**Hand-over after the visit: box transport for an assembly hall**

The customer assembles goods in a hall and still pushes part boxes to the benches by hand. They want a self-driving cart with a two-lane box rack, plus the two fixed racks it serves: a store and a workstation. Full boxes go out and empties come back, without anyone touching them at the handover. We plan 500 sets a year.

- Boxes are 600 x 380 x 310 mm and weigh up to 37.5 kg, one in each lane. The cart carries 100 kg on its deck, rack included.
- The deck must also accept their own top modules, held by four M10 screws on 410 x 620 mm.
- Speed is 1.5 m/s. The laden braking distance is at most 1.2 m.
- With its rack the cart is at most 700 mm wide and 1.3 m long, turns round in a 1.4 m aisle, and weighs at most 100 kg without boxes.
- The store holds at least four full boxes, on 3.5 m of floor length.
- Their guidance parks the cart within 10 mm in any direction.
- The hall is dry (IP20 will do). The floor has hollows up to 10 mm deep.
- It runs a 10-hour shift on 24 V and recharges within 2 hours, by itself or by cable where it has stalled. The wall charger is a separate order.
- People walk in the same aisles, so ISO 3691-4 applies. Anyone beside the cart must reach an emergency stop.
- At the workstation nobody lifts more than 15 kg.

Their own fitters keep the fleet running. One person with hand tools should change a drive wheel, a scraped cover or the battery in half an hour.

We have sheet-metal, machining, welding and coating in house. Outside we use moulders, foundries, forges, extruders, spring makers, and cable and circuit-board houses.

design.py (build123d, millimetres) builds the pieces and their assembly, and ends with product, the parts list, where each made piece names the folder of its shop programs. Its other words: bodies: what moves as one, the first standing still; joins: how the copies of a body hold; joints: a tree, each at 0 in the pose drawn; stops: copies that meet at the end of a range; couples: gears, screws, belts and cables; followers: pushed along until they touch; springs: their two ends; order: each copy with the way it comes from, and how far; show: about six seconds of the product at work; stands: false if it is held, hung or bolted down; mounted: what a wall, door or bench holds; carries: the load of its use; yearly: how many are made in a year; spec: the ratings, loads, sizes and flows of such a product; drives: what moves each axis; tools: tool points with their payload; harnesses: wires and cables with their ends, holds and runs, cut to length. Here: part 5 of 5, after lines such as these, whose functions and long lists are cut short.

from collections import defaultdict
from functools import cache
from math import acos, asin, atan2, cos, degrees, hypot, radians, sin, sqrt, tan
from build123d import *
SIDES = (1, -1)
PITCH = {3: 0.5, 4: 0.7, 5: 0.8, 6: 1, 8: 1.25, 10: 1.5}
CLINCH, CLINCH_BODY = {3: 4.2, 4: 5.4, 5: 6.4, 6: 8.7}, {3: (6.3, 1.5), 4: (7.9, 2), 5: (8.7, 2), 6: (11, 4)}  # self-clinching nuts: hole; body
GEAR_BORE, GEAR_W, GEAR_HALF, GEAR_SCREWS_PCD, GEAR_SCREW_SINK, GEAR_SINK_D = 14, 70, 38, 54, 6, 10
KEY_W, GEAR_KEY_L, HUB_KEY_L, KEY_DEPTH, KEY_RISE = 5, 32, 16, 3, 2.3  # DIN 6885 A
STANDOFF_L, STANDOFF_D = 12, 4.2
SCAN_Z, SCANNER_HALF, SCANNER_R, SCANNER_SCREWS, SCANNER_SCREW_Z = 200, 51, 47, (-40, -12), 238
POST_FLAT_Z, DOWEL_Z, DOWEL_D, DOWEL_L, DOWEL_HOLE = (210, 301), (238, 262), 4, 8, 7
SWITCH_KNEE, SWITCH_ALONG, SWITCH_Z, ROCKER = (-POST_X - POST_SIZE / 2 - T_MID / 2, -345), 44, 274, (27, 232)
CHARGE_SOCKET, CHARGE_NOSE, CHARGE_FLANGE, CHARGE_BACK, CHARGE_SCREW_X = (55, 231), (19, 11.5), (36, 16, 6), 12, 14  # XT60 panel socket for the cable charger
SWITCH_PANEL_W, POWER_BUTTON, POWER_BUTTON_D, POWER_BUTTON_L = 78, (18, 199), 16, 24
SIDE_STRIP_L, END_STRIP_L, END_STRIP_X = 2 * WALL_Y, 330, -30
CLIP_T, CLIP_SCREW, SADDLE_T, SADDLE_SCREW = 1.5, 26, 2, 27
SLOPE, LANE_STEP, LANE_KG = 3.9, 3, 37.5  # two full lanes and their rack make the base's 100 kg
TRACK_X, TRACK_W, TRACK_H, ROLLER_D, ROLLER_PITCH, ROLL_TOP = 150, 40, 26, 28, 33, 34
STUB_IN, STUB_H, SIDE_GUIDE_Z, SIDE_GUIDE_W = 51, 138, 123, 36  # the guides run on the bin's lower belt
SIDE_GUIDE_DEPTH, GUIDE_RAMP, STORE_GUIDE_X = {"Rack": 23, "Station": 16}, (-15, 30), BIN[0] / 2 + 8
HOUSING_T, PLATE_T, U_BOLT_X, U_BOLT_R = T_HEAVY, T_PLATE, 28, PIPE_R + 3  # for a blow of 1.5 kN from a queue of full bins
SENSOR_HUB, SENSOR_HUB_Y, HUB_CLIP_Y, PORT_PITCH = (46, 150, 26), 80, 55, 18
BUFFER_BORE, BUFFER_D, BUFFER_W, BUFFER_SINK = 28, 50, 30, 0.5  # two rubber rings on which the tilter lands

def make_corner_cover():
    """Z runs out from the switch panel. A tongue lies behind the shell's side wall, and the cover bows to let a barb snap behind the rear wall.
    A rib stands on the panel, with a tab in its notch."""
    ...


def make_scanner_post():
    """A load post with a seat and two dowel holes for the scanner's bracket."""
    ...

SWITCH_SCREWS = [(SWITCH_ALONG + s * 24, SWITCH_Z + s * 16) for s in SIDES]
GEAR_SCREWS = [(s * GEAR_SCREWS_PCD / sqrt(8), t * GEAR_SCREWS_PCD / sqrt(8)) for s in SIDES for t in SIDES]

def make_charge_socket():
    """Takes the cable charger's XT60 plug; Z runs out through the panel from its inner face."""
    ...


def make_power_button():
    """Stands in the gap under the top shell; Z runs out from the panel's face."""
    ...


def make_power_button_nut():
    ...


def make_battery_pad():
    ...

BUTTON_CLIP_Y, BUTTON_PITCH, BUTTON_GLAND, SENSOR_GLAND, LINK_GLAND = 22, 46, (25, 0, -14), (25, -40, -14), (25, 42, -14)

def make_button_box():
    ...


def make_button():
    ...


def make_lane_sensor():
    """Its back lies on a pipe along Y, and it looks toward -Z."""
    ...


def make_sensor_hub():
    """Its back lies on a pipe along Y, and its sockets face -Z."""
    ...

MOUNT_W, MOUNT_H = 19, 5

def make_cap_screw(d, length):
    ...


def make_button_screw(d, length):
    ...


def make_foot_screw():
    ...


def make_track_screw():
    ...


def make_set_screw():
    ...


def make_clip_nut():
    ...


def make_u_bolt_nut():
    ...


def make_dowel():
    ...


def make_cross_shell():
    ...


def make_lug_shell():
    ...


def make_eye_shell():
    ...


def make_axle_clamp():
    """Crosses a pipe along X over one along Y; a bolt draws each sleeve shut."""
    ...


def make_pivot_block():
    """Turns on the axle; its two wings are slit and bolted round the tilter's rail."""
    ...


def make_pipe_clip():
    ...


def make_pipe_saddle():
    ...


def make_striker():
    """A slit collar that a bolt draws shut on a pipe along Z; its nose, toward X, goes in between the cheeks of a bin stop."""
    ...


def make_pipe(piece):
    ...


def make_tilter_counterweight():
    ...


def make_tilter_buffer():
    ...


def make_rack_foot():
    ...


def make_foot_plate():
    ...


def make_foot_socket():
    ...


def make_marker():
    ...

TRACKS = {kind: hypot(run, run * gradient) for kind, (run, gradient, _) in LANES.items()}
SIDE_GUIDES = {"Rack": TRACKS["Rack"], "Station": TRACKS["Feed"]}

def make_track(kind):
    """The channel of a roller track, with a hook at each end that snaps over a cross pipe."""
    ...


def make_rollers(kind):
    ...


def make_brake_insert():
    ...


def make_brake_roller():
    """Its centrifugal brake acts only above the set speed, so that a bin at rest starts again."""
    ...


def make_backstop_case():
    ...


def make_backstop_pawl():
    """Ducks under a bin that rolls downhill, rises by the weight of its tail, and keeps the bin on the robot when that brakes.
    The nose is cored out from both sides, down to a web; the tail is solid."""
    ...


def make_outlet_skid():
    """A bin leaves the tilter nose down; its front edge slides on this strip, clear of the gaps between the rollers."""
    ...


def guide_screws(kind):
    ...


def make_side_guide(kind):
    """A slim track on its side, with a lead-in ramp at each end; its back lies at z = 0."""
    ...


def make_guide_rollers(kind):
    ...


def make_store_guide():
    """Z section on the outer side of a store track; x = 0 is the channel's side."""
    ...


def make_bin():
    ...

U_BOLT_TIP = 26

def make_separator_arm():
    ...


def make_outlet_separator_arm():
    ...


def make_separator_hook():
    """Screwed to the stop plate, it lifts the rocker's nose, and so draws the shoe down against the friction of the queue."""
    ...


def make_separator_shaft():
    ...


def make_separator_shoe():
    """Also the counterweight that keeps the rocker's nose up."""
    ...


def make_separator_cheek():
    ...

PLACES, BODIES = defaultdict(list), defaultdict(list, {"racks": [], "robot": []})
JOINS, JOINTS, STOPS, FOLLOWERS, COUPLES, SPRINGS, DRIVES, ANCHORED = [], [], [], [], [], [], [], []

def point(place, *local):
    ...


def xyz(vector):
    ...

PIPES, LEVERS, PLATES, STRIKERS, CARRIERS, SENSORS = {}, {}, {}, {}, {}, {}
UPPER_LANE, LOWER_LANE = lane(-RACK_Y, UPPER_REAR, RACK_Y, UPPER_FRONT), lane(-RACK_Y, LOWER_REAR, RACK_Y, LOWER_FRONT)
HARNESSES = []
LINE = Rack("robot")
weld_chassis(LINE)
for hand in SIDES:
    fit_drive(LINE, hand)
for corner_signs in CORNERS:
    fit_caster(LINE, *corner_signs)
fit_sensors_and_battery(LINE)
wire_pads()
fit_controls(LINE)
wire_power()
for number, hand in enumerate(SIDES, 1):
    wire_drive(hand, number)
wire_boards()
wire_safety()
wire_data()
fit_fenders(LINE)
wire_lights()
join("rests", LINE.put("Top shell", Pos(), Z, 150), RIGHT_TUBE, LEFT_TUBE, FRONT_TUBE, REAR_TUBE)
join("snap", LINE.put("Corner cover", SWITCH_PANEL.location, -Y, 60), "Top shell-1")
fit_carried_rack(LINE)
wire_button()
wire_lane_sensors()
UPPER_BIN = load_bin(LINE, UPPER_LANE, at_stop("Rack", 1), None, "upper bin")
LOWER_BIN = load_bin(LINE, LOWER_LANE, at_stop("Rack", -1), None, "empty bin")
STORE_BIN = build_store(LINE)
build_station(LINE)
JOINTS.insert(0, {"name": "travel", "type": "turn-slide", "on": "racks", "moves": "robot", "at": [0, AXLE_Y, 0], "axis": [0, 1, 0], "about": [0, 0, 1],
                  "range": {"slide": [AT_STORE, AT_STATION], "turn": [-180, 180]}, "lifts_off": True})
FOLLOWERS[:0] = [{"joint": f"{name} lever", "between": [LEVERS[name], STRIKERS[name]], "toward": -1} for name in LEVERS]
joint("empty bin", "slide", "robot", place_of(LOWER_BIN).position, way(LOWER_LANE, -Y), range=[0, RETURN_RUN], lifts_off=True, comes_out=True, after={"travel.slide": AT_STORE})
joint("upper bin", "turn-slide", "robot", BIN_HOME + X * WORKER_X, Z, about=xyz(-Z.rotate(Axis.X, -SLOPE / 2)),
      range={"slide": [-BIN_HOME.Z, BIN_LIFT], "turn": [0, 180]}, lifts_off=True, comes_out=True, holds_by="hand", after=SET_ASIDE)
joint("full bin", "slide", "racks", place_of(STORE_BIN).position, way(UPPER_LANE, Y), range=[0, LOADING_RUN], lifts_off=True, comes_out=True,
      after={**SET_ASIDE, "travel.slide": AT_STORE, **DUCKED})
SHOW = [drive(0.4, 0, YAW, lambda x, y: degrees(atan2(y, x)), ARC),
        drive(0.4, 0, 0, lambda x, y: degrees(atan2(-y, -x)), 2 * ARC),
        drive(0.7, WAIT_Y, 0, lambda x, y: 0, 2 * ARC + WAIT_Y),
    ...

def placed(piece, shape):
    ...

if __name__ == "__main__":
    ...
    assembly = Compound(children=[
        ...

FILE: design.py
        *placed("U bolt nut", make_u_bolt_nut()),  # U bolt nut
        *placed("Pipe clip", make_pipe_clip()),  # Pipe clip
        *placed("Clip nut", make_clip_nut()),  # Clip nut
        *placed("Striker", make_striker()),  # Striker
        *placed("Button box", make_button_box()),  # Button box
        *placed("Button", make_button()),  # Button
        *placed("Rack foot", make_rack_foot()),  # Rack foot
        *placed("Deck screw", make_cap_screw(10, 25)),  # Deck screw
        *placed("Pipe saddle", make_pipe_saddle()),  # Pipe saddle
        *placed("Saddle screw", make_button_screw(6, 8)),  # Saddle screw
        *placed("Rack track", make_track("Rack")),  # Rack track
        *placed("Rack rollers", make_rollers("Rack")),  # Rack rollers
        *placed("Backstop case", make_backstop_case()),  # Backstop case
        *placed("Backstop pawl", make_backstop_pawl()),  # Backstop pawl
        *placed("Rack guide", make_side_guide("Rack")),  # Rack guide
        *placed("Rack guide rollers", make_guide_rollers("Rack")),  # Rack guide rollers
        *placed("Bin", make_bin()),  # Bin
        *placed("Store cross pipe", make_pipe("Store cross pipe")),  # Store cross pipe
        *placed("Store top rail", make_pipe("Store top rail")),  # Store top rail
        *placed("Store rail", make_pipe("Store rail")),  # Store rail
        *placed("Store middle post", make_pipe("Store middle post")),  # Store middle post
        *placed("Cross shell", make_cross_shell()),  # Cross shell
        *placed("Store end post", make_pipe("Store end post")),  # Store end post
        *placed("Store brace", make_pipe("Store brace")),  # Store brace
        *placed("Lug shell", make_lug_shell()),  # Lug shell
        *placed("Eye shell", make_eye_shell()),  # Eye shell
        *placed("Store stop pipe", make_pipe("Store stop pipe")),  # Store stop pipe
        *placed("Marker stub", make_pipe("Marker stub")),  # Marker stub
        *placed("Foot socket", make_foot_socket()),  # Foot socket
        *placed("Foot plate", make_foot_plate()),  # Foot plate
        *placed("Foot screw", make_foot_screw()),  # Foot screw
        *placed("Set screw", make_set_screw()),  # Set screw
        *placed("Marker", make_marker()),  # Marker
        *placed("Return track", make_track("Return")),  # Return track
        *placed("Return rollers", make_rollers("Return")),  # Return rollers
        *placed("Store guide", make_store_guide()),  # Store guide
        *placed("Track screw", make_track_screw()),  # Track screw
        *placed("Store track", make_track("Store")),  # Store track
        *placed("Store rollers", make_rollers("Store")),  # Store rollers
        *placed("Separator arm", make_separator_arm()),  # Separator arm
        *placed("Separator shoe", make_separator_shoe()),  # Separator shoe
        *placed("Separator shaft", make_separator_shaft()),  # Separator shaft
        *placed("Separator cheek", make_separator_cheek()),  # Separator cheek
        *placed("Separator hook", make_separator_hook()),  # Separator hook
        *placed("Station front post", make_pipe("Station front post")),  # Station front post
        *placed("Station middle post", make_pipe("Station middle post")),  # Station middle post
        *placed("Station rear post", make_pipe("Station rear post")),  # Station rear post
        *placed("Station floor rail", make_pipe("Station floor rail")),  # Station floor rail
        *placed("Station top rail", make_pipe("Station top rail")),  # Station top rail
        *placed("Station front rail", make_pipe("Station front rail")),  # Station front rail
        *placed("Station rear rail", make_pipe("Station rear rail")),  # Station rear rail
        *placed("Pivot rail", make_pipe("Pivot rail")),  # Pivot rail
        *placed("Outlet track", make_track("Outlet")),  # Outlet track
        *placed("Outlet rollers", make_rollers("Outlet")),  # Outlet rollers
        *placed("Station guide", make_side_guide("Station")),  # Station guide
        *placed("Station guide rollers", make_guide_rollers("Station")),  # Station guide rollers
        *placed("Feed track", make_track("Feed")),  # Feed track
        *placed("Feed rollers", make_rollers("Feed")),  # Feed rollers
        *placed("Brake insert", make_brake_insert()),  # Brake insert
        *placed("Tilter rail", make_pipe("Tilter rail")),  # Tilter rail
        *placed("Pivot block", make_pivot_block()),  # Pivot block
        *placed("Long joint bolt", make_cap_screw(6, 40)),  # Long joint bolt
        *placed("Tilter cross pipe", make_pipe("Tilter cross pipe")),  # Tilter cross pipe
        *placed("Tilter post", make_pipe("Tilter post")),  # Tilter post
        *placed("Tilter end post", make_pipe("Tilter end post")),  # Tilter end post
        *placed("Tilter brace", make_pipe("Tilter brace")),  # Tilter brace
        *placed("Tilter track", make_track("Tilter")),  # Tilter track
        *placed("Tilter rollers", make_rollers("Tilter")),  # Tilter rollers
        *placed("Axle clamp", make_axle_clamp()),  # Axle clamp
        *placed("Tilter axle", make_pipe("Tilter axle")),  # Tilter axle
        *placed("Tilter counterweight", make_tilter_counterweight()),  # Tilter counterweight
        *placed("Outlet skid", make_outlet_skid()),  # Outlet skid
        *placed("Outlet separator arm", make_outlet_separator_arm()),  # Outlet separator arm
        *placed("Brake roller", make_brake_roller()),  # Brake roller
        *placed("Lane sensor", make_lane_sensor()),  # Lane sensor
        *placed("Corner cover", make_corner_cover()),  # Corner cover
        *placed("Power button", make_power_button()),  # Power button
        *placed("Power button nut", make_power_button_nut()),  # Power button nut
        *placed("Battery pad", make_battery_pad()),  # Battery pad
        *placed("Scanner post", make_scanner_post()),  # Scanner post
        *placed("Dowel", make_dowel()),  # Dowel
        *placed("Charge socket", make_charge_socket()),  # Charge socket
        *placed("Sensor hub", make_sensor_hub()),  # Sensor hub
        *placed("Tilter buffer", make_tilter_buffer()),  # Tilter buffer
    ])


def made(piece, material, finish, **more):
    return {piece: {"folder": piece.lower().replace(" ", "_"), "material": material, "finish": finish, **more}}


def bought(name, finish, material, grams=None, **more):
    return {"bought": name, "finish": finish, "material": material, **({"grams": grams} if grams else {}), **more}


def tapped(d, holes):
    return [{"male": False, "d": d, "pitch": PITCH[d], "from": list(start), "to": list(end)} for start, end in holes]


STEEL, SHEET, ALUMINIUM, FREE_CUTTING = "mild steel S235", "steel DC01", "aluminium 6061-T6", "free-cutting steel 11SMnPb30"
FRAME_PAINT, COVER_GREY, PIPE_COAT, JOINT_COAT, STOP_PAINT, ZINC = "#7c7d80 paint", "#929290 plastic", "#353432 paint", "#9c9c99 paint", "#2c2c2c paint", "zinc steel"
GEARMOTOR = "24 V 260 W DC motor with 13:1 right-angle gearbox, hollow shaft, 0.4 N m spring brake and encoder"
CASTER, SCANNER_UNIT = "swivel caster 125 x 32 with double ball race, 100 kg", "safety laser scanner S300, 270 degrees, 24 V 8 W"
BUTTON_UNIT, BACKSTOP = "emergency stop button, 2 NC contacts, and reset button in a box, 24 V", "self-adhesive non-return stop for roller track 40"
BRAKE_UNIT = "self-adhesive speed controller for roller track 40: rubber roller with centrifugal brake, 0.2 m/s up to 40 kg"
# On the vehicle, every screw without a lock nut or lock washer goes in with medium thread-locker; that is not listed as a join
SCREWS = {"Unit screw": "ISO7380 M4x8", "Cover screw": "ISO7380 M4x10", "Small screw": "ISO7380 M3x6", "Plate screw": "ISO7380 M5x8",
          "Saddle screw": "ISO7380 M6x8", "Keeper screw": "ISO7380 M5x30", "Gear screw": "ISO4762 M5x35", "Block screw": "ISO4762 M5x55",
          "Caster screw": "ISO4762 M6x10", "End screw": "ISO4762 M6x14", "Short joint bolt": "ISO4762 M6x16", "Joint bolt": "ISO4762 M6x25",
          "Pad screw": "ISO4762 M6x60", "Guide screw": "ISO4762 M8x16", "Pivot bolt": "ISO4762 M8x55", "Deck screw": "ISO4762 M10x25",
          "Foot screw": "ISO10642 M6x16", "Set screw": "ISO4026 M4x5", "Track screw": "TAPPING 4.2x13", "Joint nut": "ISO4032 M6",
          "Clip nut": "ISO10511 M4", "Keeper nut": "ISO7040 M5", "U bolt nut": "ISO7040 M6", "Long joint bolt": "ISO4762 M6x40",
          "Lock nut": "ISO7040 M8", "Droop washer": "ISO7089 M8", **{f"Clinch nut M{d}": f"CLINCH M{d}" for d in CLINCH}, "Standoff": f"STANDOFF M3x{STANDOFF_L}",
          "Dowel": f"ISO2338 {DOWEL_D}x{DOWEL_L}", "Circlip": "DIN6799 6", "Bearing inner ring": "BEARING 6003", "Bearing outer ring": "BEARING 6003", "Rocker switch": "SWITCH rocker"}

PIECES = {piece: {"bought": name} for piece, name in SCREWS.items()}
for pieces, material, finish in (
        (("Tunnel", "Partition", "Right wing", "Left wing", "Pivot lug", "Fender ledge", "Load post", "Scanner post", "Gusset", "Scanner bracket",
          "Switch bracket", "Long tube", "Cross tube", "End plate"), STEEL, FRAME_PAINT),
        (("Shelf", "Battery strap", "Camera bracket", "Socket bracket", "Board cage"), SHEET, ZINC),
        (("Top shell", "Side fender", "Rear fender", "Front fender", "Corner bumper", "Corner cover"), "ABS", COVER_GREY),
        (("Swing arm", "Wheel hub", "Foot socket"), ALUMINIUM, "aluminium"),
        (("Axle",), "steel C45", "steel"),
        (("Inner spacer", "Outer spacer", "Pivot sleeve"), FREE_CUTTING, "steel"),
        (("Spring guide", "Lever pin"), FREE_CUTTING, ZINC),
        (("End washer",), STEEL, ZINC),
        (("Wheel tread",), "TPU", "#9a9a98 plastic"),
        (("Drive spring", "Stop spring"), "spring steel", "blackened steel"),
        (("Contact block", "Lever bush", "Separator cheek"), "acetal (POM)", "black plastic"),
        (("Charging pad", "Contact sleeve"), "copper", "nickel"),
        (("Power board", "Light board"), "FR4", "green"),
        (("Stop housing", "Stop plate", "Stop lever", "Rack foot", "Foot plate", "Separator arm", "Outlet separator arm", "Separator shaft",
          "Separator shoe", "Separator hook"), STEEL, STOP_PAINT),
        (("Striker",), "aluminium 6063-T6", STOP_PAINT),
        (("Outlet skid",), "PTFE", "black plastic"),
        (("Marker",), SHEET, "#9598a4 paint"),
        (("Store guide",), "galvanised steel DX51D", ZINC),
        (PIPES, STEEL, PIPE_COAT)):
    for name in pieces:
        PIECES |= made(name, material, finish)
for name in ("Tee", "Cross", "Inner corner", "Outer corner", "Elbow", "Lug", "Eye", "Right stub", "Left stub"):
    PIECES[f"{name} shell"] = bought(f"{name.lower()} clamp shell for 28 mm rack pipe", JOINT_COAT, "steel")

for kind, length in TRACKS.items():
    name = f"roller track 40 x 34, pitch 33, with snap-on hooks, {length:.0f} long ({kind.lower()} lane)"
    PIECES[f"{kind} track"] = bought(name, ZINC, "steel")
    PIECES[f"{kind} rollers"] = bought(name, "#3a3a3a plastic", "HDPE", round(0.25 * length))
for kind, length in SIDE_GUIDES.items():
    name = f"guide roller track {SIDE_GUIDE_W} x {SIDE_GUIDE_DEPTH[kind]} with lead-in ramps, {length + 2 * GUIDE_RAMP[1]:.0f} long"
    PIECES[f"{kind} guide"] = bought(name, ZINC, "steel", threads=tapped(4, [((0, y, 0), (0, y, 7)) for y in guide_screws(kind)]))
    PIECES[f"{kind} guide rollers"] = bought(name, "#4a4a4a plastic", "HDPE", round(0.12 * length))
PIECES |= {
    "Gear case": bought(GEARMOTOR, "aluminium", "aluminium", 800,
                        threads=tapped(5, [((x, y, s * GEAR_W / 2), (x, y, s * (GEAR_W / 2 - 14))) for x, y in GEAR_SCREWS for s in SIDES])),
    "Gear wheel": bought(GEARMOTOR, "bronze", "steel", 280),
    "Motor stator": bought(GEARMOTOR, "black paint", "steel", 1700),
    "Motor rotor": bought(GEARMOTOR, "copper", "steel", 950),
    "Motor brake": bought(GEARMOTOR, ZINC, "steel", 400),
    "Motor encoder": bought(GEARMOTOR, "dark grey plastic", "PC", 40),
    "Gear key": bought(f"parallel key DIN 6885 A 5x5x{GEAR_KEY_L}", "steel", "steel"),
    "Hub key": bought(f"parallel key DIN 6885 A 5x5x{HUB_KEY_L}", "steel", "steel"),
    "Pivot bush": bought("flanged plain bearing 12 x 14 x 13", "bronze", "bronze"),
    "Caster plate": bought(CASTER, ZINC, "steel", 170),
    "Caster fork": bought(CASTER, ZINC, "steel", 330),
    "Caster wheel": bought(CASTER, "#858585 plastic", "PA6", 220),
    "Caster tyre": bought(CASTER, "#9a9a98 plastic", "TPU", 160),
    "Battery": bought("lithium NMC battery 24 V 40 Ah with BMS, protection, thermistor and two switched 25 A charge ports", "stainless steel", "steel", 8000),
    "Converter": bought("DC converter 24 V to 12 V, 60 W", "aluminium", "aluminium", 300),
    "Motor controller": bought("two-channel DC motor controller 24 V 2 x 30 A with precharge, logic supply, safe torque off and encoder inputs", "black paint", "aluminium", 400),
    "Computer": bought("fanless embedded computer 12 V 35 W", "dark grey paint", "aluminium", 1000),
    "Safety PLC": bought("modular safety PLC 24 V 6 W with 2 A safety outputs, speed monitor, IO-Link port and Ethernet gateway", "yellow plastic", "PC", 600),
    "Router": bought("dual-band wireless router with three LAN ports, 24 V 7 W", "white plastic", "ABS", 200),
    "Contactor": bought("DC contactor 60 A with mirror contact, 24 V 5 W coil with suppressor", "black plastic", "PA6", 330),
    "Speaker": bought("boxed speaker 8 ohm 2 W with leads", "black plastic", "ABS", 35),
    "Power socket": bought("application socket block 24 V 3 A", "black plastic", "PA6", 50),
    "Stop socket": bought("interface socket block with M12, and feed-through RJ45 and USB", "black plastic", "PA6", 70),
    "Main switch": bought("battery main switch 24 V with 30 A and 10 A circuit breakers", "red plastic", "PA6", 200,
                          threads=tapped(4, [((u - SWITCH_ALONG, v - SWITCH_Z, 0), (u - SWITCH_ALONG, v - SWITCH_Z, -7)) for u, v in SWITCH_SCREWS])),
    "Scanner": bought(SCANNER_UNIT, "yellow paint", "aluminium", 1050,
                      threads=tapped(5, [((u, s * SCANNER_HALF, SCANNER_SCREW_Z), (u, s * (SCANNER_HALF - 10), SCANNER_SCREW_Z)) for u in SCANNER_SCREWS for s in SIDES])),
    "Scanner hood": bought(SCANNER_UNIT, "#3f8fb5 plastic", "PC", 150),
    "Depth camera": bought("stereo depth camera, USB 5 V 2 W", "dark grey paint", "aluminium", 60, threads=tapped(3, [((0, y, 0), (0, y, 6)) for y in (-10, 10)])),
    "Ultrasonic module": bought("ultrasonic range sensor 5 V 15 mA", "black plastic", "ABS", 20),
    "Side light": bought(f"addressable LED strip in a self-adhesive diffuser, 24 V 5 W, {SIDE_STRIP_L} long", "#b4b6b8 plastic", "PC", 55),
    "End light": bought(f"addressable LED strip in a self-adhesive diffuser, 24 V 3 W, {END_STRIP_L} long", "#b4b6b8 plastic", "PC", 35),
    "Wing grommet": bought("open grommet 40 x 34 for 3 mm sheet", "black rubber", "rubber"),
    "Shelf grommet": bought("open grommet 40 x 34 for 2.3 mm sheet", "black rubber", "rubber"),
    "Tie mount": bought(f"self-adhesive cable tie mount {MOUNT_W} x {MOUNT_W}", "white plastic", "PA6"),
    "Button box": bought(BUTTON_UNIT, "yellow plastic", "PC", 150,
                         threads=tapped(4, [((s * CLIP_SCREW, s * BUTTON_CLIP_Y, 0), (s * CLIP_SCREW, s * BUTTON_CLIP_Y, 8)) for s in SIDES])),
    "Button": bought(BUTTON_UNIT, "red plastic", "PA6", 30),
    "Lock washer": bought("serrated safety washer S6, 6.4 x 10 x 0.7", ZINC, "steel"),
    "U bolt": bought("U-bolt clip M6 for 28 mm pipe", ZINC, "steel", threads=[
        {"male": True, "d": 6, "pitch": PITCH[6], "from": [0, 8, s * U_BOLT_R], "to": [0, U_BOLT_TIP, s * U_BOLT_R]} for s in SIDES]),
    "Brake insert": bought(BRAKE_UNIT, "black plastic", "PA6"),
    "Brake roller": bought(BRAKE_UNIT, "black rubber", "PA6", 45),
    "Lane sensor": bought("photoelectric distance sensor 24 V 1 W, range 0.03 to 1.5 m, two switching outputs, M8 socket", "black plastic", "ABS", 45,
                          threads=tapped(4, [((CLIP_SCREW, 0, 0), (CLIP_SCREW, 0, -8))])),
    "Sensor hub": bought("IO-Link sensor hub 24 V 1 W, six M8 ports with two inputs each", "black plastic", "PA6", 170,
                         threads=tapped(4, [((CLIP_SCREW, s * HUB_CLIP_Y, 0), (CLIP_SCREW, s * HUB_CLIP_Y, -8)) for s in SIDES])),
    "Charge socket": bought("XT60 panel socket 30 A with solder cups", "yellow plastic", "PA6", 12,
                            threads=tapped(3, [((s * CHARGE_SCREW_X, 0, 0), (s * CHARGE_SCREW_X, 0, -CHARGE_FLANGE[2])) for s in SIDES])),
    "Power button": bought("latching push button 16 mm, 24 V 1 A, with leads", "#2f6fb5 plastic", "PA6", 15,
                           threads=[{"male": True, "d": POWER_BUTTON_D, "pitch": 1, "from": [0, 0, 0], "to": [0, 0, -POWER_BUTTON_L]}]),
    "Power button nut": bought("panel nut M16 x 1", "nickel", "brass", threads=[{"male": False, "d": POWER_BUTTON_D, "pitch": 1, "from": [0, 0, 0], "to": [0, 0, 4]}]),
    "Battery pad": bought("self-adhesive foam pad 25 x 80 x 5", "black rubber", "foam"),
    "Backstop case": bought(BACKSTOP, "black plastic", "PA6"),
    "Backstop pawl": bought(BACKSTOP, "black plastic", "PA6"),
    "Pipe clip": bought("one-eared pipe clip 28", ZINC, "steel"),
    "Pipe saddle": bought("saddle clip 28", "blackened steel", "steel"),
    "Axle clamp": bought("cross-over clip for 28 mm rack pipe", JOINT_COAT, "steel"),
    "Pivot block": bought("clamp-on pivot block for 28 mm rack pipe", "#8a8a86 plastic", "PA6"),
    "Tilter buffer": bought(f"rubber buffer ring {BUFFER_D} x {BUFFER_BORE} x {BUFFER_W}, 60 Shore A", "black rubber", "rubber"),
    "Pipe cap": bought("ribbed pipe end cap 28", "black plastic", "LDPE"),  # its ribs, 0.8 oversize, are drawn squeezed
    "Bin": bought("ribbed stacking bin 600 x 380 x 310", "#3a5f9c plastic", "PP", prop=True),
}

product = {
    "name": "Mobile robot with a two-lane bin rack, store rack and workstation rack",
    "yearly": 500,
    "pieces": PIECES,
    "bodies": BODIES,
    "joins": JOINS,
    "joints": JOINTS,
    "stops": STOPS,
    "couples": COUPLES,
    "followers": FOLLOWERS,
    "springs": SPRINGS,
    "drives": DRIVES,
    "harnesses": HARNESSES,
    "order": LINE.steps,
    "tools": [{"on": CARRIERS[name][0], "at": xyz(point(path, 0, 0, ROLL_TOP)), "payload_kg": LANE_KG} for name, path in (("upper", UPPER_LANE), ("lower", LOWER_LANE))],
    "stands": False,  # only the two fixed racks are anchored; the robot stands free on its wheels
    "mounted": ANCHORED,
    "show": SHOW,
    "carries": [{"on": list(wheels), "newtons": 10 * LANE_KG} for wheels in CARRIERS.values()],
    "spec": {"grams": 203000, "volts": 24, "watts": 95, "run_hours": 10, "ip": 20, "mates": [[f"{kind} post-{k}", "M10"] for kind in ("Load", "Scanner") for k in (1, 2)]},
}
